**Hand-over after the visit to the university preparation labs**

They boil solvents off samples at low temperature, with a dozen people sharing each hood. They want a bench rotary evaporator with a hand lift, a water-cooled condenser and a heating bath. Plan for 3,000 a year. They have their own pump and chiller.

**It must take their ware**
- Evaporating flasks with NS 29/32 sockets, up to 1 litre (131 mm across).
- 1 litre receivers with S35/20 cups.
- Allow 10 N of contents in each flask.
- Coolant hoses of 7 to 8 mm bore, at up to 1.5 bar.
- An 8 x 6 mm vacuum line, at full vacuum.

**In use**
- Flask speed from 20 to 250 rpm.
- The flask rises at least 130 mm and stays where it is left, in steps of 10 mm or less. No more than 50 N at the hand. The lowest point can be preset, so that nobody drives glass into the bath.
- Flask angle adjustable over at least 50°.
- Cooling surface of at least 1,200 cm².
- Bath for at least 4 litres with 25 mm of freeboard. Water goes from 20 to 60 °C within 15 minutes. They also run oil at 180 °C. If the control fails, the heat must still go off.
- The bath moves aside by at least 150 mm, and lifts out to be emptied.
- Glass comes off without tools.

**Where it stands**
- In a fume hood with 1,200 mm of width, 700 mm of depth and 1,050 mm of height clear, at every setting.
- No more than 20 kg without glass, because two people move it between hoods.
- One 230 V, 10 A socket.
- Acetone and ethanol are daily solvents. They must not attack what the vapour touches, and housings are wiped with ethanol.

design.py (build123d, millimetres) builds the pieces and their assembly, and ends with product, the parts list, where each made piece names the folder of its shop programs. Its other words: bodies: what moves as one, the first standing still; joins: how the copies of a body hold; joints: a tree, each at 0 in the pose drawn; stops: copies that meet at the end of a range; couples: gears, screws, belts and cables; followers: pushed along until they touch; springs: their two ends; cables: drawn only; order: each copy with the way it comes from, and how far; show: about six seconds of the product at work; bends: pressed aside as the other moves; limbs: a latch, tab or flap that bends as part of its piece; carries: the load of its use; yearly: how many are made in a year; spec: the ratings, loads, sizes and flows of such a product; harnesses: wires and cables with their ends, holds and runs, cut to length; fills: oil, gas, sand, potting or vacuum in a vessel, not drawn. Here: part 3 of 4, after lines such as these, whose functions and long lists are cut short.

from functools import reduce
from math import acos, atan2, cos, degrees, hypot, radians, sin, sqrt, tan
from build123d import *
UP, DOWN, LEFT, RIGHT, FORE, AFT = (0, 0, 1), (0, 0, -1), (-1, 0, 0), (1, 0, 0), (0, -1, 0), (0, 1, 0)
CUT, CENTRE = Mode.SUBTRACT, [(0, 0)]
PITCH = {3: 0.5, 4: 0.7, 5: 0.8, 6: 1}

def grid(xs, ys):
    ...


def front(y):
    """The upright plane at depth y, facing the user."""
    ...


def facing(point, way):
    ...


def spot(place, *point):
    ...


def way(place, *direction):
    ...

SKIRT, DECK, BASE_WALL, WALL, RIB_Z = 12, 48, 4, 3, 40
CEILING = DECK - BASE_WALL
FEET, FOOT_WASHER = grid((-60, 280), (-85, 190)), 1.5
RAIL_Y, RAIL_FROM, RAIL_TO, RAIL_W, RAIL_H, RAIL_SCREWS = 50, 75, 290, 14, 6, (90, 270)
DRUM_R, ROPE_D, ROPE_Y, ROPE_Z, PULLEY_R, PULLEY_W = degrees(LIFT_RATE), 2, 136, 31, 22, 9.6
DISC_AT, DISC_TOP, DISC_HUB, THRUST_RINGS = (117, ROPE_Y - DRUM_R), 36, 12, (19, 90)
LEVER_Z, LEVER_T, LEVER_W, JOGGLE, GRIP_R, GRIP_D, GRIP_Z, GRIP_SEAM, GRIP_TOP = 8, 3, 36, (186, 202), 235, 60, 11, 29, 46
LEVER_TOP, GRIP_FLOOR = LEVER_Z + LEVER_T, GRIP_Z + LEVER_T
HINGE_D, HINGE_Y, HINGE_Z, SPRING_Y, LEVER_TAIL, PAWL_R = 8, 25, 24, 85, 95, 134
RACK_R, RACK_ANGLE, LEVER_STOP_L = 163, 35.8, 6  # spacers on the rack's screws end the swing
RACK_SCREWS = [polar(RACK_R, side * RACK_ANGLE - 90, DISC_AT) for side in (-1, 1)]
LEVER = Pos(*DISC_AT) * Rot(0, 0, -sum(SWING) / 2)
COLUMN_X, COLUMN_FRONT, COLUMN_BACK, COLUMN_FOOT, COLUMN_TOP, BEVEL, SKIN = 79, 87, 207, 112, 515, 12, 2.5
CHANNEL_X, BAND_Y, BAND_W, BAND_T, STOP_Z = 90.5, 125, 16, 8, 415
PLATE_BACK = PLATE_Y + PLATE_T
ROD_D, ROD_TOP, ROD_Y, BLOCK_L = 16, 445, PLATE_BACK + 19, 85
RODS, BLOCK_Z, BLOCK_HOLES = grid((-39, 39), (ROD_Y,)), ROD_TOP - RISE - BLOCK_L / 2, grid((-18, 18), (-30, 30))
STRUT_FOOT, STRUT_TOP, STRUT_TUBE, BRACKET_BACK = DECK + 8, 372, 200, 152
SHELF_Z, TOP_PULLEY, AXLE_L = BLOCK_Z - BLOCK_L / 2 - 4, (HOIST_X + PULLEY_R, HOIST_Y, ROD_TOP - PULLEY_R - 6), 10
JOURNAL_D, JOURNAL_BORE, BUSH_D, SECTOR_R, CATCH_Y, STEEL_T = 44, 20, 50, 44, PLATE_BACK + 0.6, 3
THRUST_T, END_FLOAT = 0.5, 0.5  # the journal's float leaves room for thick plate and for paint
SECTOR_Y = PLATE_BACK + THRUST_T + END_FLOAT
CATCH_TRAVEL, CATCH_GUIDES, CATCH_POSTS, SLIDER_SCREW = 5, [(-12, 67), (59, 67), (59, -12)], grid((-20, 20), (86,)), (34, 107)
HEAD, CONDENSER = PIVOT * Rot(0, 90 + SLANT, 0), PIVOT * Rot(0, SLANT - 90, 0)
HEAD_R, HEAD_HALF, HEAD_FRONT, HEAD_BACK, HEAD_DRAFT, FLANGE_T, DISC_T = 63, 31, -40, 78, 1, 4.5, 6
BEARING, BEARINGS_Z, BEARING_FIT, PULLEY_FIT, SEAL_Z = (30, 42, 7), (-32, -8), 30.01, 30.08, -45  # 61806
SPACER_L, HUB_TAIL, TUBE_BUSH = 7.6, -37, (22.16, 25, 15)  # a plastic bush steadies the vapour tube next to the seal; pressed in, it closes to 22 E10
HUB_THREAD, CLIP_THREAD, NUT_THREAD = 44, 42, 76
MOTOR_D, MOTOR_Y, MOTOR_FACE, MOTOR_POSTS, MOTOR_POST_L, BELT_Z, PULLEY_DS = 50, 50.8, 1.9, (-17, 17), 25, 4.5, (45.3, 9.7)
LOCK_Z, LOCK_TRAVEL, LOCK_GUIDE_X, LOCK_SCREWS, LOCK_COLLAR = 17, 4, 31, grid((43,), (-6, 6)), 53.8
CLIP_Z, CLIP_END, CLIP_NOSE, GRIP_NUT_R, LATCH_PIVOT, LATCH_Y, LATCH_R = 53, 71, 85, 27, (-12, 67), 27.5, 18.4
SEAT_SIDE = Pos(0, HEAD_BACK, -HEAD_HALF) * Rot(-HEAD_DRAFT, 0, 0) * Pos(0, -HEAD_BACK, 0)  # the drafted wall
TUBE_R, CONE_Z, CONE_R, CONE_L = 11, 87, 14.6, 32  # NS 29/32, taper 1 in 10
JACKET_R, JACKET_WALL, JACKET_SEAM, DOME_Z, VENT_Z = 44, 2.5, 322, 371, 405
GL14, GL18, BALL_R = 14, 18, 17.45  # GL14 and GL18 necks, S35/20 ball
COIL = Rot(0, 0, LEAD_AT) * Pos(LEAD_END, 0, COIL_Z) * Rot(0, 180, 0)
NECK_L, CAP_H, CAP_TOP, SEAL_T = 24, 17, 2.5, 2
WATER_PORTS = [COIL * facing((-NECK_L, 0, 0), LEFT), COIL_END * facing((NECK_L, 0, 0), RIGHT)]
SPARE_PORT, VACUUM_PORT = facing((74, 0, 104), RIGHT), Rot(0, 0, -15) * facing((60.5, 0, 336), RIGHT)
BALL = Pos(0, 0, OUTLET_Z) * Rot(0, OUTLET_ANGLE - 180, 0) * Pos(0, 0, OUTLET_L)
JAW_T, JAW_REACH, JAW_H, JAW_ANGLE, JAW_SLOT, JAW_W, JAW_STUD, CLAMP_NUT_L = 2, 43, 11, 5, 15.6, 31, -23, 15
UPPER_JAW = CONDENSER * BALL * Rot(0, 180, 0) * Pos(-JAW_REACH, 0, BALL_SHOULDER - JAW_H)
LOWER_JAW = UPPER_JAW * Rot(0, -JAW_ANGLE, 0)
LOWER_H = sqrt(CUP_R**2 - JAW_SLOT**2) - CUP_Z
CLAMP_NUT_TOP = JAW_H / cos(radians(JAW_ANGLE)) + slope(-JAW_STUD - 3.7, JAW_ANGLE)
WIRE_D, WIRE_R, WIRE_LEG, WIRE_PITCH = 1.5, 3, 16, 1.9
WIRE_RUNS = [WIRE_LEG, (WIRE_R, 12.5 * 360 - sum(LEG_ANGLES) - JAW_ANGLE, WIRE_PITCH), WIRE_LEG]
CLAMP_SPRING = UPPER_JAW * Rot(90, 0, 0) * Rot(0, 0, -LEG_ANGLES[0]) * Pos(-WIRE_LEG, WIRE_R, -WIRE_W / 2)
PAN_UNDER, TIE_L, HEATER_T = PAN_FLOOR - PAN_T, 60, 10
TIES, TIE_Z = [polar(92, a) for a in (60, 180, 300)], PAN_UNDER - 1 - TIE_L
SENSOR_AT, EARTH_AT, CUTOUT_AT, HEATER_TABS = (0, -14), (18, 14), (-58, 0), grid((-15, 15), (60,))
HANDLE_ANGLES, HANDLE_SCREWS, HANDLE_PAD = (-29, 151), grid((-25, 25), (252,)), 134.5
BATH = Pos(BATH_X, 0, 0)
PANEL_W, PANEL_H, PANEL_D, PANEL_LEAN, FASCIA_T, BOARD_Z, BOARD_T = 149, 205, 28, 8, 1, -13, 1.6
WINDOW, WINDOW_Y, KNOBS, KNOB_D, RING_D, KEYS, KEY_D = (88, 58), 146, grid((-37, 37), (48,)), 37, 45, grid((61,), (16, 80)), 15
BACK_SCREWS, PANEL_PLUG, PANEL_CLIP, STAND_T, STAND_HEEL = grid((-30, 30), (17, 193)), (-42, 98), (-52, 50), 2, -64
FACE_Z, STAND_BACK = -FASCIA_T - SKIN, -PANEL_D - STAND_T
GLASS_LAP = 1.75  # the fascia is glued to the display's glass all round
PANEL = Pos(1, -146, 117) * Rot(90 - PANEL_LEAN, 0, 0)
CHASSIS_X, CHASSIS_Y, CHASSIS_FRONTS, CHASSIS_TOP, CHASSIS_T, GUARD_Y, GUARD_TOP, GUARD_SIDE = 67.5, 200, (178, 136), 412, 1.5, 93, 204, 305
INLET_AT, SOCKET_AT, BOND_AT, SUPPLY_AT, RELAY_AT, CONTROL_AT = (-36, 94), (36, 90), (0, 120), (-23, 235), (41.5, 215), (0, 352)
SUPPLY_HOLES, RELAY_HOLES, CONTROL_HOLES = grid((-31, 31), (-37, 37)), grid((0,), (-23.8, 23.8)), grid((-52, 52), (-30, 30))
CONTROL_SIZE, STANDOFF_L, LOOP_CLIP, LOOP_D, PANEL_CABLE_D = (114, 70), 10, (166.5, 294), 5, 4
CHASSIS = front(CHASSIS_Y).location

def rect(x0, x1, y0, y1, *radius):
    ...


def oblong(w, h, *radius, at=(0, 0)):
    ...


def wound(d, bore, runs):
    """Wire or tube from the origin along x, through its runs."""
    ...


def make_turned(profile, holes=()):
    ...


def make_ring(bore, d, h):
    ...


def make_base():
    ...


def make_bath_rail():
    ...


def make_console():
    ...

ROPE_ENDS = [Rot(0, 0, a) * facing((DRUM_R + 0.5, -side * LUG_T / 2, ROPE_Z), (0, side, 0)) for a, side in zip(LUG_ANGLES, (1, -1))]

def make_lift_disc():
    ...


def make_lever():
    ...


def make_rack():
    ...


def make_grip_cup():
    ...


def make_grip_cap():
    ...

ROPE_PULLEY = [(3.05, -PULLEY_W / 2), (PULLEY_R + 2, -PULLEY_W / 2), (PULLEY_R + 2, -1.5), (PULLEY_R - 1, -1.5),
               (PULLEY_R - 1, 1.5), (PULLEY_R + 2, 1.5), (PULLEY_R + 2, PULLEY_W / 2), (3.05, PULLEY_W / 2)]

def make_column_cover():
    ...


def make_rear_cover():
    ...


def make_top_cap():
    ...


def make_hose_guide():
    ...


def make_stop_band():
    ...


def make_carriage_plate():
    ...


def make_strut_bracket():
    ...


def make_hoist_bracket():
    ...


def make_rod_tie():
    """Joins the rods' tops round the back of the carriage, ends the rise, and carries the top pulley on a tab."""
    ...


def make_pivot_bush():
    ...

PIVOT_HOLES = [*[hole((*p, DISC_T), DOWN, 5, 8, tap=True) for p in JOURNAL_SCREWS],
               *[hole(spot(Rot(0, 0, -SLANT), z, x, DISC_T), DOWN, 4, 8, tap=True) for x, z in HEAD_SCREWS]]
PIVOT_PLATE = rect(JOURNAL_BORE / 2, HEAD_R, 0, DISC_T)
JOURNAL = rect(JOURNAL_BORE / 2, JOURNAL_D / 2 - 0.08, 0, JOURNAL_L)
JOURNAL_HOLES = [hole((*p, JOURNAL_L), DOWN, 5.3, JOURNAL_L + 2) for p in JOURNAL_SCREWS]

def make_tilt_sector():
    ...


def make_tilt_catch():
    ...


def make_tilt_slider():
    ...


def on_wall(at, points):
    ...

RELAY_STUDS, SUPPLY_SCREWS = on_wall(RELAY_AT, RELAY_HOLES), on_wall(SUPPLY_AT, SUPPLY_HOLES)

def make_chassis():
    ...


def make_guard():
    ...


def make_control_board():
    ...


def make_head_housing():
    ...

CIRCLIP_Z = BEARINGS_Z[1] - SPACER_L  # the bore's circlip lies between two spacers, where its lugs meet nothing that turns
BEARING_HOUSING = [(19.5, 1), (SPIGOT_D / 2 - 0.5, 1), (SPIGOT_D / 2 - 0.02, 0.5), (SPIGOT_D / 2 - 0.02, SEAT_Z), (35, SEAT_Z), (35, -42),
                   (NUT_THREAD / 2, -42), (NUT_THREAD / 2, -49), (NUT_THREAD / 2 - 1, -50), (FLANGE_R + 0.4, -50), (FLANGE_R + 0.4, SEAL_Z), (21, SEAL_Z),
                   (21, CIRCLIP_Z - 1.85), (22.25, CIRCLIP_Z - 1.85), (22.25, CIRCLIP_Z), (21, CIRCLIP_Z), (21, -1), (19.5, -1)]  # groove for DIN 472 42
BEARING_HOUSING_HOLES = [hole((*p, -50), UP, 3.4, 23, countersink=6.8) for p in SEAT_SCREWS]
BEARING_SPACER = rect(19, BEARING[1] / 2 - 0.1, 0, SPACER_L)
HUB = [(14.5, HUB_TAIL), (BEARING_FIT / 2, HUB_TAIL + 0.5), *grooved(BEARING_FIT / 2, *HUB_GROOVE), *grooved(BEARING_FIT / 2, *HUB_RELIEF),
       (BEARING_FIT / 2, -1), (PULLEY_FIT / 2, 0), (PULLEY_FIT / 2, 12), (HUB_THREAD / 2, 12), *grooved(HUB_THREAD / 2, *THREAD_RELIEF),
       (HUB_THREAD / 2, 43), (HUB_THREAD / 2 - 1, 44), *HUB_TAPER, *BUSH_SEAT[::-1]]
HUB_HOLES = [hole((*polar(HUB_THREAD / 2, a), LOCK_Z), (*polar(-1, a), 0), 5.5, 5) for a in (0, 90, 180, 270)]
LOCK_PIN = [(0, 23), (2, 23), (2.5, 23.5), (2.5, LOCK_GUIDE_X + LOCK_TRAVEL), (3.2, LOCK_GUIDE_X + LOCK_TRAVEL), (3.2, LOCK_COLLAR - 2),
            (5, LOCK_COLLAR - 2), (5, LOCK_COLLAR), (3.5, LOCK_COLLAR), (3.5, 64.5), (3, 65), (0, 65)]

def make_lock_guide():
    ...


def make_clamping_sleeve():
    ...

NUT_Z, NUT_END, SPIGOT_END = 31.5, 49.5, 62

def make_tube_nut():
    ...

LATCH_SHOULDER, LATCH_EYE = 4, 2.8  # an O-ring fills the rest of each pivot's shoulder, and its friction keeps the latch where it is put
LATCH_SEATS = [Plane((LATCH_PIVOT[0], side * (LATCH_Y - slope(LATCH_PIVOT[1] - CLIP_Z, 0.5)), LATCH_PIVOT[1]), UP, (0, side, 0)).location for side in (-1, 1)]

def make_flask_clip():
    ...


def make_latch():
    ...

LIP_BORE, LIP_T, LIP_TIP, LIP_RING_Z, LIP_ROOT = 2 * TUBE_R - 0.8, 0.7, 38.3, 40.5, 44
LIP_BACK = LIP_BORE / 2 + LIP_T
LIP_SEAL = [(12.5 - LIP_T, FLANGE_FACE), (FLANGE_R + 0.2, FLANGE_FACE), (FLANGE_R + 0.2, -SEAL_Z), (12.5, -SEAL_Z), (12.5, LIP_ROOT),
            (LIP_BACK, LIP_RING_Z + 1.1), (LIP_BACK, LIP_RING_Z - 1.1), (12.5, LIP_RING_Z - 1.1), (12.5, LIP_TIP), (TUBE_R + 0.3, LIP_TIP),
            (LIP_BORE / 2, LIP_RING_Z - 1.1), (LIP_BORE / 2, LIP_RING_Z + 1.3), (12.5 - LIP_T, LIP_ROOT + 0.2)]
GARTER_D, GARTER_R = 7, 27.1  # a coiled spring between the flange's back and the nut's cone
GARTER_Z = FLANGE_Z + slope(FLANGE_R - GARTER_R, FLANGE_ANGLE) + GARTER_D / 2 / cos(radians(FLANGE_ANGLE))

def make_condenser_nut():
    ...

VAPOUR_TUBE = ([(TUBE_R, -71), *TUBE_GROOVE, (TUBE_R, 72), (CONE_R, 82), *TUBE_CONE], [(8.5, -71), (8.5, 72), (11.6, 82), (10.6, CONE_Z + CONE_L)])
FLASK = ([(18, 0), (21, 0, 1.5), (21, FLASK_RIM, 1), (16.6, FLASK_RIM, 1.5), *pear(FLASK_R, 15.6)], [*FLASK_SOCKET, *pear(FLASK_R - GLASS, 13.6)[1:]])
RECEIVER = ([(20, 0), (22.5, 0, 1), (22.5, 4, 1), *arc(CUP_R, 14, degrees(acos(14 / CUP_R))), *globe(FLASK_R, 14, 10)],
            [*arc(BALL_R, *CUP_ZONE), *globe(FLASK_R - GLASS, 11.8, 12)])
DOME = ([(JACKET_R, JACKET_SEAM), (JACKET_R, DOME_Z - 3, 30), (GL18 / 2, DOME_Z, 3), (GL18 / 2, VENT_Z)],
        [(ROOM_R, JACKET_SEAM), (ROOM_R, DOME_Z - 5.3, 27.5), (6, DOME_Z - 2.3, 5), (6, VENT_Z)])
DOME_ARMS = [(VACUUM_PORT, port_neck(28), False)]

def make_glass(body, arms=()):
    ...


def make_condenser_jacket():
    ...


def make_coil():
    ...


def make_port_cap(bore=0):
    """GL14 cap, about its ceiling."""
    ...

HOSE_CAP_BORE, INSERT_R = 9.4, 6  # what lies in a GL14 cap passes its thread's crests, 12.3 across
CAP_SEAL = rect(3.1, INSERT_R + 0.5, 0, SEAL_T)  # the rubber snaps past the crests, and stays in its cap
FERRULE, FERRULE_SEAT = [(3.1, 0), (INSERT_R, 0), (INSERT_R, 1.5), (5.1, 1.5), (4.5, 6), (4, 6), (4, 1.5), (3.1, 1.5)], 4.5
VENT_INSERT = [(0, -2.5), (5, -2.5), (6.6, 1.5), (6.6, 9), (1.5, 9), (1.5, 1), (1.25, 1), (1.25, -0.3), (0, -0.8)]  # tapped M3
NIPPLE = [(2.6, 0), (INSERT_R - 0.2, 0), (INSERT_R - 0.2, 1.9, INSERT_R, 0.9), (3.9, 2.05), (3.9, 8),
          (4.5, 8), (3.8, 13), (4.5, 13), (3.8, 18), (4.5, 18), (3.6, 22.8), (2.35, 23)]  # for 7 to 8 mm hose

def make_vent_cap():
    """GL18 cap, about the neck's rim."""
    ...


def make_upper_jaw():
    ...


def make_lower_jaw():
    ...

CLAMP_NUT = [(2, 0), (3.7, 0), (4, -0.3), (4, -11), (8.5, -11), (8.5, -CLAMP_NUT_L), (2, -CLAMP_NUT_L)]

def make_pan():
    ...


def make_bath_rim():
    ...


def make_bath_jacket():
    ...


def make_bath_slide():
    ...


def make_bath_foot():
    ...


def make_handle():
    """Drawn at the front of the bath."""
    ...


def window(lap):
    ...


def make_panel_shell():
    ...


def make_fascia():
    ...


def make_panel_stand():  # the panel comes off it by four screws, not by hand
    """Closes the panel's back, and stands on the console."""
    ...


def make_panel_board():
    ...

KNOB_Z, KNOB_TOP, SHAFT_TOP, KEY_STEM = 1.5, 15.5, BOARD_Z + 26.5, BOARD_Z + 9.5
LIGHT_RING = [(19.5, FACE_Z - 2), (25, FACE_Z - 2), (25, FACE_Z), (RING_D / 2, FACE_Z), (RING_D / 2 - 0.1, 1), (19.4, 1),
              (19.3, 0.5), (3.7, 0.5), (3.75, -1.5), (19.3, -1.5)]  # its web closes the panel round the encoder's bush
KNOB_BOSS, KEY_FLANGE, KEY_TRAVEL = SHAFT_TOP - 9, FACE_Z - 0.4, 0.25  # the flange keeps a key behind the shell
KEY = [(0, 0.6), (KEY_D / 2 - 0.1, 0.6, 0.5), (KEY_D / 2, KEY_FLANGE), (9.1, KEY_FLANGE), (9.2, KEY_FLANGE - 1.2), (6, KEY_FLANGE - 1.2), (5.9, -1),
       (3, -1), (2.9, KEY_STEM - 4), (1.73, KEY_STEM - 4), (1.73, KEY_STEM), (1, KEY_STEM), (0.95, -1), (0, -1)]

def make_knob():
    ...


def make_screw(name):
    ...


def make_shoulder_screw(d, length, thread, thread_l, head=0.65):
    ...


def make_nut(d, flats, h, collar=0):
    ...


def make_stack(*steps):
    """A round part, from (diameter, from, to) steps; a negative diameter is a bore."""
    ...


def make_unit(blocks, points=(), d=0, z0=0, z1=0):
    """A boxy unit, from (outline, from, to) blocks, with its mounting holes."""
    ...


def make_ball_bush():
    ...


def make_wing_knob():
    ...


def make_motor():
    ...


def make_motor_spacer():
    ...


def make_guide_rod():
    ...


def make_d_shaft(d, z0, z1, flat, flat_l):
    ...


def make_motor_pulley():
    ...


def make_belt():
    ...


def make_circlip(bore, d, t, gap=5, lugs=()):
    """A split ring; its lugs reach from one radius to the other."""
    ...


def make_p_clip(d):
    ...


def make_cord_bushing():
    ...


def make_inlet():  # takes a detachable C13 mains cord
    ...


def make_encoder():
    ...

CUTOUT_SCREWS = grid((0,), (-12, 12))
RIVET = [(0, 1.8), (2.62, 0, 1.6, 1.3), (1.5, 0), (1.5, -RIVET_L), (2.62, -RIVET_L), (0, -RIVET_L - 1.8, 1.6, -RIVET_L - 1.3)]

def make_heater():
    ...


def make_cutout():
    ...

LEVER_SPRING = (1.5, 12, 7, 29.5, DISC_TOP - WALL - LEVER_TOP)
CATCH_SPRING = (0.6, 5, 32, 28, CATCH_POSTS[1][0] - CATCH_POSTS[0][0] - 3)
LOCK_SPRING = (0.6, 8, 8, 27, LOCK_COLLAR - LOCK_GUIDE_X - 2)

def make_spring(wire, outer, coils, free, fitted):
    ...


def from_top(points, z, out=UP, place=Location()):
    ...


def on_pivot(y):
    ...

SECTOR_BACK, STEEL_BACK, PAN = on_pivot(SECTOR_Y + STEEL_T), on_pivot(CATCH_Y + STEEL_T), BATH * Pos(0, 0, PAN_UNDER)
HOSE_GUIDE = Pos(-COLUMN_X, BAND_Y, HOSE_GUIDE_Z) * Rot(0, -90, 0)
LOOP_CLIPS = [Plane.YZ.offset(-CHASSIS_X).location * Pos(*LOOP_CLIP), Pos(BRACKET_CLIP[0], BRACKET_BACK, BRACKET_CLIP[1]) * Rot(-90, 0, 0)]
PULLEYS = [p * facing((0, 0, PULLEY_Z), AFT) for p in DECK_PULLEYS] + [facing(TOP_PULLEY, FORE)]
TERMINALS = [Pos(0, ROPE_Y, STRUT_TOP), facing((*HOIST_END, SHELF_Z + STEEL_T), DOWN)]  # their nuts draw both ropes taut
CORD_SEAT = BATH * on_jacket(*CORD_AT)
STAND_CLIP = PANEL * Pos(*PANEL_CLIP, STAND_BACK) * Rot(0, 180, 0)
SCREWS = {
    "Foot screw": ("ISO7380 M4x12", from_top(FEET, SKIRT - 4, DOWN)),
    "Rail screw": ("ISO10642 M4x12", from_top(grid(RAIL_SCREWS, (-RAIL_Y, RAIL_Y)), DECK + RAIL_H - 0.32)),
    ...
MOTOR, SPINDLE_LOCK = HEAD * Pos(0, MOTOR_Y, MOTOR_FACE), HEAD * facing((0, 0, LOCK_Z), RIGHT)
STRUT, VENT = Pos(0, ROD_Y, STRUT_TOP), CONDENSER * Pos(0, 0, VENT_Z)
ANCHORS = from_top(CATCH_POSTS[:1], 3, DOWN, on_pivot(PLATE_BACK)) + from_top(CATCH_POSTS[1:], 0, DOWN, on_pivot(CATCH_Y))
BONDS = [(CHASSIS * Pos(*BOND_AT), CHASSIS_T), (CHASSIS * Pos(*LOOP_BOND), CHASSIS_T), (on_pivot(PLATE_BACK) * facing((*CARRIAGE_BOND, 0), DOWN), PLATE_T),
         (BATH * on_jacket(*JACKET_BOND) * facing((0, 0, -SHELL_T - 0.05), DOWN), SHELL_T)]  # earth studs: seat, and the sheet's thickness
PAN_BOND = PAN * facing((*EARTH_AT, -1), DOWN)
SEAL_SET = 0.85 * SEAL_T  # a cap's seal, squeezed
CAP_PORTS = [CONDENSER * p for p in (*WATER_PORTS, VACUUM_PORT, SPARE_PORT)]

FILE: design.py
if __name__ == "__main__":
    screw = {size: make_screw(size) for size in {size for size, _ in SCREWS.values()}}

    def screws(name):
        return [place * screw[SCREWS[name][0]] for place in SCREWS[name][1]]

    def each(piece, places):
        return [place * piece for place in places]

    def spread(piece, points, z, place=Location()):
        return [place * Pos(x, y, z) * piece for x, y in points]

    light_ring = make_turned(LIGHT_RING)
    assembly = Compound(children=[
        Location() * make_base(),  # Base-1
        *spread(make_turned([(4.5, 0), (8.5, 0, 1), (10, SKIRT), (2.2, SKIRT), (2.2, SKIRT - 4), (4.5, SKIRT - 4)]), FEET, 0),  # Foot
        *spread(make_ring(4.3, 20, FOOT_WASHER), FEET, SKIRT),  # Foot washer
        *spread(make_bath_rail(), grid((0,), (-RAIL_Y, RAIL_Y)), DECK),  # Bath rail
        Location() * make_console(),  # Console-1
        Pos(0, 0, LEVER_TOP) * make_rack(),  # Notch plate-1
        *spread(make_ring(4.3, 8, LEVER_STOP_L), RACK_SCREWS, LEVER_TOP - LEVER_STOP_L),  # Lever stop
        LEVER * make_lift_disc(),  # Lift disc-1
        facing((*DISC_AT, DISC_TOP), DOWN) * make_shoulder_screw(8, DISC_HUB, 6, 11),  # Disc bolt-1
        LEVER * make_lever(),  # Lever-1
        LEVER * facing((-LEVER_W / 2, HINGE_Y, HINGE_Z), RIGHT) * make_stack((HINGE_D, 0, LEVER_W)),  # Lever pin-1
        LEVER * Pos(0, -PAWL_R, LEVER_TOP - 3.5) * make_stack((4, 0, 6)),  # Locking pin-1
        LEVER * Pos(0, SPRING_Y, LEVER_TOP) * make_spring(*LEVER_SPRING),  # Lever spring-1
        LEVER * Pos(0, -GRIP_R, GRIP_FLOOR) * make_grip_cup(),  # Grip cup-1
        LEVER * Pos(0, -GRIP_R, GRIP_SEAM) * make_grip_cap(),  # Grip cap-1
        *each(make_turned(ROPE_PULLEY), PULLEYS),  # Rope pulley
        *each(make_stack((6, 0, 20)), [p * Pos(0, 0, -10) for p in PULLEYS[:2]]),  # Pulley pin
        PULLEYS[2] * Pos(0, 0, -AXLE_L / 2) * make_shoulder_screw(6, AXLE_L, 5, 10),  # Pulley bolt-1
        PULLEYS[2] * facing((0, 0, -AXLE_L / 2 - STEEL_T), DOWN) * make_nut(5, 8, 4.7, 1.5),  # Pulley nut-1
        *spread(make_guide_rod(), RODS, 0),  # Guide rod
        *spread(make_ring(6.6, 22, 2), RODS, CEILING - 2),  # Stop washer
        Location() * make_rod_tie(),  # Rod tie-1
        *spread(make_ball_bush(), RODS, BLOCK_Z),  # Ball bush
        STRUT * make_stack((15, -STRUT_TUBE, 0), (6, 0, 10), (-6.04, -STRUT_TUBE, -8)),  # Gas spring tube-1
        Pos(0, ROD_Y, STRUT_FOOT) * make_stack((6, -10, 235), (11, 0, 3)),  # Gas spring rod-1
        STRUT * Pos(0, 0, STEEL_T) * make_nut(6, 10, 5.2, 1.8),  # Strut nut-1
        *each(make_stack((4, -30, 12)), TERMINALS),  # Rope terminal
        *each(make_nut(4, 7, 3.2), [p * Pos(0, 0, z) for p in TERMINALS for z in (-3.2, STEEL_T)]),  # Rope nut
        *each(make_stack((6, -7, 0), (-ROPE_D, -7, 0)), [LEVER * p for p in ROPE_ENDS]),  # Rope sleeve
        on_pivot(PLATE_BACK) * make_carriage_plate(),  # Carriage plate-1
        Location() * make_strut_bracket(),  # Strut bracket-1
        Location() * make_hoist_bracket(),  # Hoist bracket-1
        Location() * make_column_cover(),  # Column cover-1
        front(COLUMN_BACK + 1.5).location * make_rear_cover(),  # Rear cover-1
        Pos(0, 0, COLUMN_TOP) * make_top_cap(),  # Top cap-1
        HOSE_GUIDE * make_hose_guide(),  # Hose guide-1
        Pos(CHANNEL_X - SKIN - BAND_T / 2, BAND_Y, STOP_Z) * make_stop_band(),  # Stop band-1
        Pos(CHANNEL_X, BAND_Y, STOP_Z) * Rot(0, 90, 0) * make_wing_knob(),  # Stop knob-1
        on_pivot(COLUMN_FRONT) * make_pivot_bush(),  # Pivot bush-1
        on_pivot(HEAD_BACK + DISC_T) * make_turned(PIVOT_PLATE, PIVOT_HOLES),  # Pivot plate-1
        on_pivot(SECTOR_Y) * make_turned(JOURNAL, JOURNAL_HOLES),  # Journal-1
        on_pivot(PLATE_BACK + THRUST_T) * make_ring(BUSH_D, BUSH_D + 12, THRUST_T),  # Thrust washer-1
        SECTOR_BACK * make_tilt_sector(),  # Tilt sector-1
        STEEL_BACK * make_tilt_catch(),  # Tilt catch-1
        *each(make_shoulder_screw(5, 4, 4, 5.5), from_top(CATCH_GUIDES, 0, DOWN, on_pivot(PLATE_BACK))),  # Catch bolt
        *each(make_stack((3, 0, 12), (5.2, 12, 13.8)), ANCHORS),  # Anchor pin
        STEEL_BACK * facing((CATCH_POSTS[0][0] + 1.5, CATCH_POSTS[0][1], -3), RIGHT) * make_spring(*CATCH_SPRING),  # Catch spring-1
        on_pivot(CATCH_Y) * make_tilt_slider(),  # Tilt slider-1
        Location() * make_guard(),  # Guard-1
        Location() * make_chassis(),  # Chassis-1
        CHASSIS * Pos(*INLET_AT, -CHASSIS_T) * make_inlet(),  # Mains inlet-1
        CHASSIS * Pos(*INLET_AT, -CHASSIS_T) * Pos(0, 14, -2) * Rot(0, -9, 0) * make_unit([(oblong(18, 13), -3, 3)]),  # Mains rocker-1
        CHASSIS * Pos(*SOCKET_AT, -CHASSIS_T) * make_stack((26, -3, 0), (20, -12, 14), (-16, -12, -2)),  # Bath socket-1
        CHASSIS * Pos(*SOCKET_AT) * make_nut(20, 24, 3),  # Socket nut-1
        CHASSIS * Pos(*SOCKET_AT, -CHASSIS_T) * make_stack((26, -18, -4), (21, -48, -18), (-20, -12, -4)),  # Bath plug-1
        *each(make_stack((4, 0, 12)), [seat * Pos(0, 0, -t) for seat, t in BONDS]),  # Earth stud
        *each(make_ring(4.3, 8, 0.5), [seat for seat, _ in BONDS] + [PAN_BOND]),  # Earth washer
        *each(make_nut(4, 7, 3.2), [seat * Pos(0, 0, 0.5) for seat, _ in BONDS]),  # Earth nut
        *spread(make_ring(3.2, 7, 0.5), SUPPLY_SCREWS, -CHASSIS_T - 0.5, CHASSIS),  # Supply washer
        *spread(make_stack((4, 0, 12)), RELAY_STUDS, -CHASSIS_T, CHASSIS),  # Relay stud
        *spread(make_nut(4, 7, 3.2, 1.8), RELAY_STUDS, 4, CHASSIS),  # Relay nut
        CHASSIS * Pos(*SUPPLY_AT) * make_unit([(oblong(82, 99), 0, 16), (rect(-41, 41, -32.5, 49.5), 0, 30)], SUPPLY_HOLES, 3, 0, 5),  # Power supply-1
        CHASSIS * Pos(*RELAY_AT) * make_unit([(oblong(45, 60), 0, 4), (oblong(45, 36), 0, 23)], RELAY_HOLES, 4.5, 0, 4),  # Heater relay-1
        *spread(make_ring(3, 4.2, STANDOFF_L), on_wall(CONTROL_AT, CONTROL_HOLES), -CHASSIS_T, CHASSIS),  # Standoff
        CHASSIS * Pos(*CONTROL_AT, STANDOFF_L - CHASSIS_T) * make_control_board(),  # Control board-1
        *each(make_p_clip(LOOP_D), LOOP_CLIPS),  # Loop clip
        LOOP_CLIPS[0] * Pos(0, 0, -CHASSIS_T) * make_stack((4, 0, 12)),  # Clip stud-1
        LOOP_CLIPS[0] * Pos(0, 0, 2.4) * make_nut(4, 7, 3.2, 1.8),  # Clip nut-1
        HEAD * make_head_housing(),  # Head housing-1
        HEAD * make_turned(BEARING_HOUSING, BEARING_HOUSING_HOLES),  # Bearing housing-1
        *each(make_stack((BEARING[1], 0, BEARING[2]), (-39.4, 0, BEARING[2]), (39.4, 0.4, 6.6), (-34, 0, BEARING[2])),
              [HEAD * Pos(0, 0, z) for z in BEARINGS_Z]),  # Bearing outer ring
        *each(make_ring(BEARING[0], 33.95, BEARING[2]), [HEAD * Pos(0, 0, z) for z in BEARINGS_Z]),  # Bearing inner ring
        *each(make_turned(BEARING_SPACER), [HEAD * Pos(0, 0, z) for z in (BEARINGS_Z[0] + BEARING[2], CIRCLIP_Z)]),  # Bearing spacer
        HEAD * Pos(0, 0, CIRCLIP_Z - 1.75) * make_circlip(36.3, 44.5, 1.75, lugs=(16.35, 20)),  # Bore circlip-1
        HEAD * Pos(0, 0, BEARINGS_Z[0] - 1.5) * make_circlip(28.6, 35.6, 1.5, lugs=(15, 19.3)),  # Shaft circlip-1
        HEAD * make_turned(HUB, HUB_HOLES),  # Hub-1
        HEAD * Pos(0, 0, HUB_TAIL) * make_ring(TUBE_BUSH[0], TUBE_BUSH[1] + 0.08, TUBE_BUSH[2]),  # Tube bush-1
        HEAD * make_stack((33.6, -1, 3), (PULLEY_DS[0], 3, 12), (-BEARING[0], -1, 12)),  # Hub pulley-1
        HEAD * Pos(0, 0, BELT_Z) * make_belt(),  # Belt-1
        MOTOR * make_motor(),  # Motor-1
        MOTOR * make_d_shaft(5, -20, 17, 2, 12),  # Motor shaft-1
        HEAD * Pos(0, MOTOR_Y, BELT_Z) * make_motor_pulley(),  # Motor pulley-1
        HEAD * facing((6, MOTOR_Y, BELT_Z + 10.5), RIGHT) * make_stack((3, -3.5, 0), (2.3, -4, -3.5)),  # Set screw-1
        *spread(make_motor_spacer(), grid(MOTOR_POSTS, (0,)), 0, MOTOR),  # Motor spacer
        SPINDLE_LOCK * make_turned(LOCK_PIN),  # Lock button-1
        SPINDLE_LOCK * Pos(0, 0, LOCK_GUIDE_X) * make_spring(*LOCK_SPRING),  # Lock spring-1
        HEAD * SEAT_SIDE * make_lock_guide(),  # Lock guide-1
        HEAD * make_clamping_sleeve(),  # Clamping sleeve-1
        HEAD * make_tube_nut(),  # Tube nut-1
        HEAD * make_flask_clip(),  # Flask clip-1
        HEAD * make_latch(),  # Latch-1
        *each(make_shoulder_screw(4, LATCH_SHOULDER, 3, 6, head=0.3), [HEAD * seat for seat in LATCH_SEATS]),  # Latch pin
        *each(Torus(2.75, 0.75), [HEAD * seat * Pos(0, 0, (LATCH_EYE + LATCH_SHOULDER) / 2) for seat in LATCH_SEATS]),  # Latch ring
        HEAD * make_glass(VAPOUR_TUBE),  # Vapour tube-1
        HEAD * Pos(0, 0, CONE_Z) * make_glass(FLASK),  # Evaporating flask-1
        CONDENSER * make_turned(LIP_SEAL),  # Lip seal-1
        CONDENSER * Pos(0, 0, LIP_RING_Z) * Torus(LIP_BACK + 1, 1),  # Lip ring-1
        CONDENSER * make_condenser_nut(),  # Condenser nut-1
        CONDENSER * Pos(0, GARTER_R, GARTER_Z) * wound(GARTER_D, GARTER_D - 1.6, [(GARTER_R, 179.5, 0)] * 2),  # Spring ring-1
        CONDENSER * make_condenser_jacket(),  # Condenser jacket-1
        CONDENSER * make_glass(DOME, DOME_ARMS),  # Condenser dome-1
        CONDENSER * COIL * make_coil(),  # Cooling coil-1
        VENT * make_vent_cap(),  # Vent cap-1
        VENT * make_turned(VENT_INSERT),  # Vent cone-1
        *each(make_turned(CAP_SEAL), [p * Pos(0, 0, SEAL_SET - SEAL_T) for p in CAP_PORTS]),  # Cap seal
        *each(make_turned(NIPPLE), [p * Pos(0, 0, SEAL_SET) for p in CAP_PORTS[:2]]),  # Hose nipple

        CAP_PORTS[2] * Pos(0, 0, SEAL_SET) * make_turned(FERRULE),  # Ferrule-1
        *each(make_port_cap(HOSE_CAP_BORE), [p * Pos(0, 0, SEAL_SET + flange) for p, flange in zip(CAP_PORTS, (2, 2, FERRULE_SEAT))]),  # Hose cap
        CAP_PORTS[3] * Pos(0, 0, SEAL_SET) * make_port_cap(),  # Port cap-1
        CONDENSER * BALL * make_glass(RECEIVER),  # Receiving flask-1
        UPPER_JAW * Rot(180, 0, 0) * make_upper_jaw(),  # Upper jaw-1
        LOWER_JAW * make_lower_jaw(),  # Lower jaw-1
        LOWER_JAW * facing((0, JAW_W / 2 + JAW_T, 0), AFT) * make_turned(RIVET),  # Clamp rivet-1
        CLAMP_SPRING * wound(WIRE_D, 0, WIRE_RUNS),  # Clamp spring-1
        LOWER_JAW * Pos(JAW_STUD, 0, -LOWER_H) * make_stack((5.5, 0, 1), (4, 1, 16)),  # Clamp stud-1
        LOWER_JAW * Pos(JAW_STUD, 0, CLAMP_NUT_TOP) * make_turned(CLAMP_NUT),  # Clamp nut-1
        PANEL * make_panel_shell(),  # Panel shell-1
        PANEL * make_fascia(),  # Fascia-1
        Location() * make_panel_stand(),  # Panel stand-1
        PANEL * Pos(*PANEL_PLUG, STAND_BACK) * make_stack((25, -2, 0), (20, 0, 2), (25, 2, 4), (-15, -2, 4)),  # Panel grommet-1
        STAND_CLIP * make_p_clip(PANEL_CABLE_D),  # Panel clip-1
        PANEL * Pos(0, 0, BOARD_Z - BOARD_T) * make_panel_board(),  # Panel board-1
        PANEL * make_unit([(window(4), BOARD_Z, FACE_Z), (window(GLASS_LAP), FACE_Z, -FASCIA_T)]),  # Display-1
        PANEL * Pos(*KNOBS[0]) * light_ring,  # Speed ring-1
        PANEL * Pos(*KNOBS[1]) * light_ring,  # Heat ring-1
        *spread(make_encoder(), KNOBS, BOARD_Z, PANEL),  # Encoder
        *spread(make_d_shaft(6, BOARD_Z + 3, SHAFT_TOP, 1.5, 10), KNOBS, 0, PANEL),  # Encoder shaft
        *spread(make_knob(), KNOBS, 0, PANEL),  # Knob
        *spread(make_circlip(9, 9.8, 4, 1), KNOBS, KNOB_BOSS, PANEL),  # Knob ring
        *spread(make_unit([(oblong(6, 6), 0, 3.5)], CENTRE, 3.54, 1.7, 3.5), KEYS, BOARD_Z, PANEL),  # Key switch
        *spread(make_stack((3.5, BOARD_Z + 2, KEY_STEM)), KEYS, 0, PANEL),  # Key switch stem
        *spread(make_turned(KEY), KEYS, 0, PANEL),  # Key
        BATH * make_bath_slide(),  # Bath slide-1
        BATH * make_bath_foot(),  # Bath foot-1
        BATH * make_bath_jacket(),  # Bath jacket-1
        BATH * make_bath_rim(),  # Bath rim-1
        *each(make_handle(), [BATH * Rot(0, 0, a) for a in HANDLE_ANGLES]),  # Handle
        BATH * make_pan(),  # Pan-1
        PAN * make_heater(),  # Heater-1
        PAN * Pos(*CUTOUT_AT, -HEATER_T) * make_cutout(),  # Cut-out-1
        *spread(make_stack((5.5, -1, 0), (4, -10, -1)), [*TIES, SENSOR_AT, EARTH_AT], 0, PAN),  # Weld stud
        *spread(make_nut(4, 7, TIE_L), TIES, TIE_Z, BATH),  # Tie post
        PAN * Pos(*SENSOR_AT) * make_unit([(rect(-5, 12, -5, 5), 0, -2), (rect(10, 24, -4, 4), 0, -6)], CENTRE, 5.6, -2, 0),  # Bath sensor-1
        *each(make_nut(4, 7, 3.2), [PAN * Pos(*SENSOR_AT, -5.2), PAN_BOND * Pos(0, 0, 0.5)]),  # Pan nut
        CORD_SEAT * make_cord_bushing(),  # Cord bushing-1
        *screws("Foot screw"),  # Foot screw
        *screws("Rail screw"),  # Rail screw
        *screws("Slide stop"),  # Slide stop
        *screws("Console screw"),  # Console screw
        *screws("Rack screw"),  # Rack screw
        *screws("Grip screw"),  # Grip screw
        *screws("Guard screw"),  # Guard screw
        *screws("Chassis screw"),  # Chassis screw
        *screws("Side screw"),  # Side screw
        *screws("Supply screw"),  # Supply screw
        *screws("Control screw"),  # Control screw
        *screws("Loop screw"),  # Loop screw
        *screws("Clip screw"),  # Clip screw
        *screws("Block screw"),  # Block screw
        *screws("Bracket screw"),  # Bracket screw
        *screws("Cover screw"),  # Cover screw
        *screws("Journal screw"),  # Journal screw
        *screws("Hose guide screw"),  # Hose guide screw
        *screws("Rod screw"),  # Rod screw
        *screws("Rear screw"),  # Rear screw
        *screws("Cap screw"),  # Cap screw
        *screws("Slider screw"),  # Slider screw
        *screws("Lock guide screw"),  # Lock guide screw
        *screws("Seat screw"),  # Seat screw
        *screws("Motor screw"),  # Motor screw
        *screws("Head screw"),  # Head screw
        *screws("Vent screw"),  # Vent screw
        *screws("Board screw"),  # Board screw
        *screws("Back screw"),  # Back screw
        *screws("Stand screw"),  # Stand screw
        *screws("Handle screw"),  # Handle screw
        *screws("Cut-out screw"),  # Cut-out screw
        *screws("Tie screw"),  # Tie screw
    ])


# ---------------------------------------------------------------- product

def made(material, finish, *names, **more):
    return {name: {"folder": name.lower().replace(" ", "_"), "material": material, "finish": finish, **more} for name in names}


def bought(name, material, finish, grams, *threads, **more):
    return {"bought": name, "material": material, "finish": finish, "grams": grams, "threads": list(threads), **more}


def thread(male, d, pitch, z0, z1, place=Location()):
    return {"male": male, "d": d, "pitch": pitch, "from": spot(place, 0, 0, z0), "to": spot(place, 0, 0, z1)}


def tapped(d, points, z0, z1, place=Location()):
    return [thread(False, d, PITCH[d], z0, z1, place * Pos(*p)) for p in points]


def copies(*names):
    """'Pin' is Pin-1, 'Pin*3' is three copies, and a screw's name is all of its copies."""
    found = []
    for name in names:
        name, _, count = name.partition("*")
        count = len(SCREWS[name][1]) if name in SCREWS else int(count or 1)
        found += [name] if name[0] == "@" or name[-1].isdigit() else [f"{name}-{i + 1}" for i in range(count)]
    return found


def put(names, *moves, **more):
    """A step of assembly; moves are directions and distances, from its place outward."""
    path = [[c * far for c in direction] for direction, far in zip(moves[::2], moves[1::2])]
    return {"put": copies(*names.split(", ")), **({"path": path} if path else {}), **more}


def group(name, *steps):
    return {"group": name, "steps": list(steps)}


def joint(name, kind, on, moves, at, axis, span=None, **more):
    return {"name": name, "type": kind, "on": on, "moves": moves, "at": list(at), "axis": list(axis), **({"range": list(span)} if span else {}), **more}


THREADS = {
    "Bearing housing": [thread(True, NUT_THREAD, 2, -50, -42)],
    "Hub": [thread(True, HUB_THREAD, 1.5, 44, 31)],
    "Tube nut": [thread(False, HUB_THREAD, 1.5, NUT_Z, 46), thread(True, CLIP_THREAD, 2, SPIGOT_END, NUT_END)],
    "Flask clip": [thread(False, CLIP_THREAD, 2, CLIP_Z, CLIP_END - 6)],
    "Condenser nut": [thread(False, NUT_THREAD, 2, 42, 57.5)],
    "Condenser jacket": [thread(True, GL14, 2.5, 0, -14, p) for p in (*WATER_PORTS, SPARE_PORT)],
    "Condenser dome": [thread(True, GL14, 2.5, 0, -14, VACUUM_PORT), thread(True, GL18, 3, VENT_Z, VENT_Z - 16)],
    "Port cap": [thread(False, GL14, 2.5, CAP_TOP - CAP_H, 0)],
    "Hose cap": [thread(False, GL14, 2.5, CAP_TOP - CAP_H, 0)],
    "Vent cap": [thread(False, GL18, 3, -14, 0)],
}
GREY, BLACK, SILVER, INOX, STEEL = "#3d4852 plastic", "#1e2026 plastic", "#cdd6dc paint", "stainless steel 304", "structural steel S355"
GAS_SPRING = "gas spring 6/15, stroke 170, length 415, 80 N, M6 studs"
BEARING_NAME = "stainless ball bearing 61806-2RS, 30 x 42 x 7"
MOTOR_NAME = "flat brushless DC motor 50 x 26 with built-in driver, 24 V 30 W, 1900 rpm, 0.15 N m"
CONNECTOR = "2 + PE power and 3 signal contacts, the groups 8 mm apart, 250 V 10 A, IP67"
INLET_NAME = "IEC appliance inlet with two-pole switch and two fuses T8A, C14, 10 A, snap-in"
ENCODER, TACT = "incremental encoder 11 mm, 20 detents, D shaft 6 x 20, push switch", "tact switch 6 x 6, 9.5 high, 1.6 N"
PIECES = {
    **made("aluminium A380", "#3d4852 paint", "Base"),
    **made("aluminium A380", "#d9dee2 paint", "Head housing"),
    **made("aluminium 6063-T6", SILVER, "Column cover"),
    **made("aluminium 5052-H32", SILVER, "Rear cover", "Pivot plate", "Bath jacket"),
    **made("aluminium 6061-T6", "aluminium", "Carriage plate", "Stop band", "Journal", "Bearing spacer"),
    **made("aluminium 6061-T6", "black anodised aluminium", "Bearing housing"),
    **made(STEEL, "#3d4852 paint", "Lever", "Panel stand"),
    **made(STEEL, "zinc steel", "Notch plate", "Strut bracket", "Hoist bracket", "Rod tie", "Lock guide"),
    **made("steel C45", "zinc steel", "Tilt sector", "Tilt catch"),
    **made("galvanised steel DX51D", "zinc steel", "Chassis", "Guard"),
    **made("stainless steel 303", "stainless steel", "Hub", "Lock button"),
    **made("brass C360", "nickel", "Clamp nut"),
    **made(INOX, "stainless steel", "Upper jaw", "Lower jaw"),
    **made("stainless steel 316L", "stainless steel", "Pan"),
    **made("spring steel", "zinc steel", "Lever spring", "Catch spring", "Lock spring"),
    **made("stainless spring steel 301", "stainless steel", "Clamp spring", flexible=True),
    **made("PC-ABS", GREY, "Console", "Grip cup", "Grip cap", "Hose guide"),
    **made("PC-ABS", BLACK, "Top cap", "Tilt slider"),
    **made("PC-ABS", "#e9edee plastic", "Panel shell"),
    **made("PP", "#56626c plastic", "Key"),
    **made("ABS", "chrome", "Knob"),
    **made("PET", GREY, "Fascia"),
    **made("PA6", "#b9bcff plastic", "Speed ring", folder="light_ring"),
    **made("PA6", "#e8805f plastic", "Heat ring", folder="light_ring"),
    **made("PBT-GF30 V0", GREY, "Bath slide", "Bath foot", "Bath rim", "Handle"),
    **made("PA6-GF30", BLACK, "Lift disc"),
    **made("acetal (POM)", BLACK, "Bath rail", "Rope pulley"),
    **made("acetal (POM)", "#c6cfd5 plastic", "Pivot bush"),
    **made("PPS-GF40", BLACK, "Clamping sleeve", "Tube nut", "Flask clip", "Latch", "Condenser nut", "Vent cap"),
    **made("PP", "#cfd8d8 plastic", "Port cap", "Hose cap", "Hose nipple"),
    **made("PTFE", "white plastic", "Vent cone", "Ferrule"),
    **made("PTFE", "white plastic", "Lip seal", flexible=True),
    **made("rubber FFKM", "black rubber", "Cap seal"),
    **made("borosilicate glass 3.3", "clear", "Vapour tube", "Evaporating flask", "Receiving flask", "Condenser jacket", "Condenser dome", "Cooling coil"),
    **made("FR4", "green plastic", "Control board", "Panel board"),
    **{name: {"bought": size} for name, (size, _) in SCREWS.items()},
    **{name: {"bought": size} for name, size in {
        "Lever pin": "ISO2338 8x36", "Locking pin": "ISO2338 4x6", "Pulley pin": "ISO2338 6x20",
        "Strut nut": "ISO7040 M6", "Relay nut": "ISO10511 M4", "Rope nut": "ISO4032 M4", "Earth nut": "ISO4032 M4", "Pan nut": "ISO4032 M4",
        "Pulley nut": "ISO7040 M5", "Clip nut": "ISO10511 M4", "Clip stud": "STUD M4x12",
        "Earth stud": "STUD M4x12", "Relay stud": "STUD M4x12", "Supply washer": "ISO7089 M3",
        "Standoff": "STANDOFF M3x10", "Set screw": "ISO4026 M3x4", "Clamp rivet": "RIVET 3x35"}.items()},
    "Earth washer": bought("serrated lock washer DIN 6798 A, 4.3 x 8 x 0.5", INOX, "stainless steel", 0.15),
    "Lip ring": bought("tension ring, FKM cord 2, bore 20, stretched to 22.6 on the lip", "rubber FKM", "black rubber", 0.4),
    "Spring ring": bought("garter spring, stainless wire 0.8, coil 7, ring bore 47", "stainless spring steel 301", "stainless steel", 14, flexible=True),
    "Latch ring": bought("O-ring 4 x 1.5, EPDM", "rubber EPDM", "black rubber", 0.04),
    "Latch pin": bought("low-head shoulder screw 4 x 4, thread-cutting M3, stainless", INOX, "blackened steel", 1.2, thread(True, 3, -0.5, 0, -6)),
    "Tube bush": bought("plain sleeve bush 22 x 25 x 15, plastic, 150 C", "PPS-GF40", "black plastic", 2.5),
    "Thrust washer": bought("thrust washer 50 x 62 x 0.5, PTFE", "PTFE", "white plastic", 1.2),
    "Pulley bolt": bought("shoulder screw 6 x 10, M5", "steel", "blackened steel", 6, thread(True, 5, 0.8, 0, -10)),
    "Foot washer": bought("mudguard washer 4.3 x 20 x 1.5", "steel", "zinc steel", 3.5),
    "Grip screw": bought("countersunk tapping screw ISO 7050, 3.5 x 16", "steel", "zinc steel", 1, thread(True, 3.5, -1.3, -2, -16)),
    "Rope terminal": bought("swaged stud terminal M4 x 22 for 2 mm wire rope", INOX, "stainless steel", 4, thread(True, 4, 0.7, 12, -10)),
    "Rope sleeve": bought("swaged stop sleeve for 2 mm wire rope", "copper", "copper", 1.5),
    "Lever stop": bought("steel spacer 4.3 x 8 x 6", "steel", "zinc steel", 1.7),
    "Foot": bought("screw-on equipment foot, rubber, 20 across, 12 high, for M4", "rubber", "black rubber", 4),
    "Anchor pin": bought("round-head grooved pin ISO 8746, 3 x 12", "steel", "zinc steel", 0.9),
    "Disc bolt": bought("shoulder screw 8 x 12, M6", "steel", "blackened steel", 11, thread(True, 6, 1, 0, -11)),
    "Catch bolt": bought("shoulder screw 5 x 4, M4", "steel", "blackened steel", 3, thread(True, 4, 0.7, 0, -5.5)),
    "Guide rod": bought("hardened and ground shaft 16 h6 x 401, both ends chamfered and tapped M6", "steel", "chrome", 628,
                        *tapped(6, CENTRE, ROD_TOP, ROD_TOP - 15), *tapped(6, CENTRE, CEILING, CEILING + 15)),
    "Stop knob": bought("wing screw M5 x 11 with collar, nylon wing 30", "PA6", "black plastic", 8, thread(True, 5, 0.8, 0, -11)),  # on a steel screw
    "Stop washer": bought("large washer ISO 7094 M6, 22 x 2", "steel", "zinc steel", 5),
    "Ball bush": bought("linear ball bearing block SC16LUU, 1230 N", "aluminium", "aluminium", 380,
                        *tapped(5, BLOCK_HOLES, 0, -12, front(-19).location)),
    "Gas spring tube": bought(GAS_SPRING, "steel", "black paint", 100, thread(True, 6, 1, 0, 10)),
    "Gas spring rod": bought(GAS_SPRING, "steel", "chrome", 55, thread(True, 6, 1, 0, -10)),
    "Mains inlet": bought(INLET_NAME, "PA6 V0", "black plastic", 27),
    "Mains rocker": bought(INLET_NAME, "PC", "black plastic", 1.5),
    "Bath socket": bought(f"circular panel socket, {CONNECTOR}", "PA6 V0", "black plastic", 14, thread(True, 20, 1, 0, 14), thread(True, 20, 1, -3, -12)),
    "Socket nut": bought("panel nut M20 x 1", "brass", "nickel", 4, thread(False, 20, 1, 0, 3)),
    "Bath plug": bought(f"circular cable plug, {CONNECTOR}", "PA6 V0", "black plastic", 24, thread(False, 20, 1, -4, -12)),
    "Power supply": bought("switch-mode power supply in a metal case, 230 V to 24 V 50 W", "aluminium", "aluminium", 230, *tapped(3, SUPPLY_HOLES, 0, 5)),
    "Heater relay": bought("zero-crossing solid state relay, panel mount, 240 V 25 A, 24 V input", "PBT-GF30 V0", "black plastic", 110),
    "Loop clip": bought("screw-on cable clip, nylon, for 5 mm", "PA6", "black plastic", 0.6),
    "Panel clip": bought("screw-on cable clip, nylon, for 4 mm", "PA6", "black plastic", 0.6),
    "Panel grommet": bought("rubber grommet for a 20 mm hole, 20 x 15, 2 mm panel", "rubber", "black rubber", 1.8, flexible=True),
    "Cord bushing": bought("strain relief bushing, hole 14 x 12.6, round cord 8", "PA6", "black plastic", 2.1),
    "Bearing outer ring": bought(BEARING_NAME, "stainless steel 440C", "stainless steel", 16),
    "Bearing inner ring": bought(BEARING_NAME, "stainless steel 440C", "stainless steel", 10),
    "Bore circlip": bought("bore circlip DIN 472 42 x 1.75, groove 44.5 x 1.85", "spring steel", "blackened steel", 5, flexible=True),
    "Shaft circlip": bought("shaft circlip DIN 471 30 x 1.5, groove 28.6 x 1.6", "spring steel", "blackened steel", 3, flexible=True),
    "Hub pulley": bought("timing pulley GT2, 72 teeth, 6 mm belt, bore 30, no flanges", "aluminium", "aluminium", 24),
    "Motor pulley": bought("flanged GT2 pulley, 16 teeth, bore 5, one set screw", "aluminium", "aluminium", 3.3,
                           thread(False, 3, 0.5, 2.5, 6.5, facing((0, 0, 10.5), RIGHT))),
    "Belt": bought("timing belt round-tooth 2 mm, 6 wide, endless, 196 long, 98 teeth", "rubber", "black rubber", 1.5, flexible=True),
    "Motor": bought(MOTOR_NAME, "steel", "blackened steel", 220, *tapped(3, grid(MOTOR_POSTS, (0,)), 0, -8)),
    "Motor shaft": bought(MOTOR_NAME, "steel", "steel", 6),
    "Motor spacer": bought("hexagon standoff M3 x 25, male-female, steel", "steel", "zinc steel", 4.8, thread(True, 3, 0.5, 0, -6),
                           *tapped(3, CENTRE, MOTOR_POST_L, MOTOR_POST_L - 8)),
    "Display": bought("3.5 inch backlit segment LCD module, I2C, 5 V 0.3 W", "glass", "#08090c plastic", 55),
    "Encoder": bought(ENCODER, "zinc steel", "zinc steel", 4.5),
    "Encoder shaft": bought(ENCODER, "aluminium", "aluminium", 1.4),
    "Knob ring": bought("knob spring clip, split ring 9 x 4 x 0.4", "spring steel", "blackened steel", 0.4, flexible=True),
    "Key switch": bought(TACT, "PA6", "black plastic", 0.3),
    "Key switch stem": bought(TACT, "PA6", "black plastic", 0.1),
    "Heater": bought("ring heating plate 230 V 1300 W, stainless sheath", INOX, "stainless steel", 520, *tapped(3, on_wall(CUTOUT_AT, CUTOUT_SCREWS), -HEATER_T, -2)),
    "Cut-out": bought("ceramic bimetal thermal cut-out, 250 C, opens when hot, manual reset, 10 A", "steatite", "white plastic", 8),
    "Bath sensor": bought("twin Pt1000 temperature sensor with ring lug, 260 C", INOX, "stainless steel", 5),
    "Weld stud": bought("weld stud M4 x 10, ISO 13918 PT, stainless", INOX, "stainless steel", 1, thread(True, 4, 0.7, -1, -10)),
    "Clamp stud": bought("weld stud M4 x 16, ISO 13918 PT, stainless", INOX, "stainless steel", 1.5, thread(True, 4, 0.7, 1, 16)),
    "Tie post": bought("hexagon standoff M4 x 60, female-female, stainless", INOX, "stainless steel", 15, *tapped(4, CENTRE, 0, TIE_L)),
}
for name, threads in THREADS.items():
    PIECES[name]["threads"] = threads

FLASKWARD, CONDENSERWARD, UNDER, OVER = way(HEAD, *UP), way(HEAD, *DOWN), way(HEAD, *RIGHT), way(HEAD, *LEFT)
OUT, BEHIND, DRAIN, CLAMP_OFF = way(PANEL, *UP), way(PANEL, *DOWN), way(CONDENSER * BALL, *UP), way(UPPER_JAW, *LEFT)
CAP_WAYS = [way(p, *UP) for p in CAP_PORTS]
ORDER = [
    put("Base"), put("Foot washer*4", DOWN, 20), put("Foot*4", DOWN, 20), put("Foot screw", DOWN, 30), put("Bath rail*2", UP, 20),
    put("Rail screw, Slide stop", UP, 20), put("Guide rod*2", UP, 40), put("Stop washer*2", DOWN, 40), put("Rod screw-3, Rod screw-4", DOWN, 50),
    put("Notch plate", DOWN, 30), put("Lever stop*2", DOWN, 20), put("Rack screw", DOWN, 20), put("Lift disc", DOWN, 40), put("Disc bolt", DOWN, 50),
    group("lever", put("Lever"), put("Locking pin", UP, 10), put("Grip cup", UP, 10), put("Grip cap", UP, 20), put("Grip screw", DOWN, 20)),
    put("Lever spring", DOWN, 40), put("@lever", DOWN, 50), put("Lever pin", way(LEVER, *RIGHT), 40, DOWN, 30),
    put("Rope pulley*2", UP, 60), *[put(f"Pulley pin-{i + 1}", way(p, *UP), 30) for i, p in enumerate(PULLEYS[:2])],
    put("Gas spring rod, Gas spring tube", UP, 30), group("guard", put("Guard"), put("Clip stud", LEFT, 20)), put("@guard", UP, 420), put("Guard screw", UP, 20),
    group("bracket", put("Strut bracket"), put("Rope terminal-1", DOWN, 20), put("Rope nut-1", DOWN, 35), put("Rope nut-2", UP, 20)),
    group("hoist", put("Hoist bracket"), put("Rope terminal-2", UP, 20), put("Rope nut-3", UP, 35), put("Rope nut-4", DOWN, 20)),
    group("carriage", put("Carriage plate"), put("Earth stud-3", FORE, 20), put("Ball bush*2", AFT, 20), put("Block screw", FORE, 20),
          put("@bracket", AFT, 20), put("@hoist", AFT, 60), put("Bracket screw", AFT, 20), put("Tilt catch", AFT, 20),
          put("Anchor pin*2", AFT, 20), put("Catch bolt*3", AFT, 20), put("Catch spring", AFT, 20)),
    group("tie", put("Rod tie"), put("Rope pulley-3", DOWN, 60), put("Pulley bolt", FORE, 30), put("Pulley nut", AFT, 20)),
    # The blocks are tightened with the carriage run right down, and the tie with it run right up
    put("@carriage", UP, 220), put("Strut nut", UP, 140),
    put("Column cover", UP, 440), put("Cover screw", FORE, 20), put("Pivot bush", FORE, 20), put("Journal", FORE, 20), put("Pivot plate", FORE, 20),
    put("Thrust washer", AFT, 8, UP, 42, AFT, 15, UP, 100), put("Tilt sector", AFT, 7, UP, 51, AFT, 15, UP, 100),
    put("Journal screw", AFT, 35, UP, 130), put("@tie", UP, 130), put("Rod screw-1, Rod screw-2", UP, 100),
    put("Rope sleeve*2", DOWN, 40),  # the ropes come ready swaged
    put("Stop band", UP, 420), put("Stop knob", RIGHT, 20), put("Hose guide", LEFT, 10), put("Hose guide screw", LEFT, 20),
    group("hub", put("Hub"), put("Hub pulley", CONDENSERWARD, 60), put("Tube bush", CONDENSERWARD, 20)),
    # A sleeve from the open end backs the first bearing's inner ring while the hub is pressed in; the other goes on last, pressed by its inner ring
    group("spindle", put("Bearing housing"), put("Bearing outer ring-2, Bearing inner ring-2", CONDENSERWARD, 60), put("Bearing spacer-2", CONDENSERWARD, 60),
          put("Bore circlip", CONDENSERWARD, 40), put("@hub", FLASKWARD, 60), put("Bearing spacer-1", CONDENSERWARD, 40),
          put("Bearing outer ring-1, Bearing inner ring-1", CONDENSERWARD, 30), put("Shaft circlip", CONDENSERWARD, 30)),
    group("motor", put("Motor, Motor shaft"), put("Motor pulley", FLASKWARD, 20), put("Set screw", UNDER, 10), put("Motor spacer*2", FLASKWARD, 20),
          put("Belt", in_place="wound")),
    # The belt goes in on the motor's pulley; the spindle is fed through it with the motor slid inward, and then the motor is drawn back
    group("head", put("Head housing"), put("Lock button", OVER, 14, AFT, 90), put("Lock spring", OVER, 32, AFT, 90), put("Lock guide", OVER, 10, AFT, 90),
          put("Lock guide screw", way(HEAD * SEAT_SIDE, *DOWN), 20), put("@motor", AFT, 110), put("Motor screw", FLASKWARD, 40),
          put("@spindle", CONDENSERWARD, 80), put("Seat screw", CONDENSERWARD, 30)),
    put("@head", FORE, 30), put("Head screw-1, Head screw-3", FORE, 15, CONDENSERWARD, 100),
    put("Head screw-2, Head screw-4", FORE, 15, FLASKWARD, 100),
    put("Earth washer-3", AFT, 20), put("Earth nut-3", AFT, 20), put("Loop clip-2", AFT, 20), put("Clip screw", AFT, 20),
    put("Loop clip-1", RIGHT, 20), put("Clip nut", RIGHT, 20),
    put("Top cap", UP, 30), put("Cap screw", UP, 20), put("Tilt slider", FORE, 20), put("Slider screw", AFT, 20),
    put("Console", UP, 30), put("Console screw", UP, 80),
    group("panel board", put("Panel board"), put("Display", OUT, 10), *[put(f"Encoder-{i}, Encoder shaft-{i}", OUT, 10) for i in (1, 2)],
          *[put(f"Key switch-{i}, Key switch stem-{i}", OUT, 10) for i in (1, 2)], put("Key*2", OUT, 10)),
    *[group(f"knob {i}", put(f"Knob-{i}"), put(f"Knob ring-{i}", BEHIND, 10)) for i in (1, 2)],
    group("panel", put("Panel shell"), put("Fascia", OUT, 10), put("Speed ring, Heat ring", BEHIND, 40), put("@panel board", BEHIND, 50),
          put("Board screw", BEHIND, 30), put("@knob 1", OUT, 20), put("@knob 2", OUT, 20)),
    put("Panel stand", FORE, 30), put("Stand screw", UP, 15), put("Panel grommet", BEHIND, 12), put("@panel", OUT, 30), put("Back screw", BEHIND, 12),
    put("Panel clip", BEHIND, 12), put("Loop screw", BEHIND, 12),
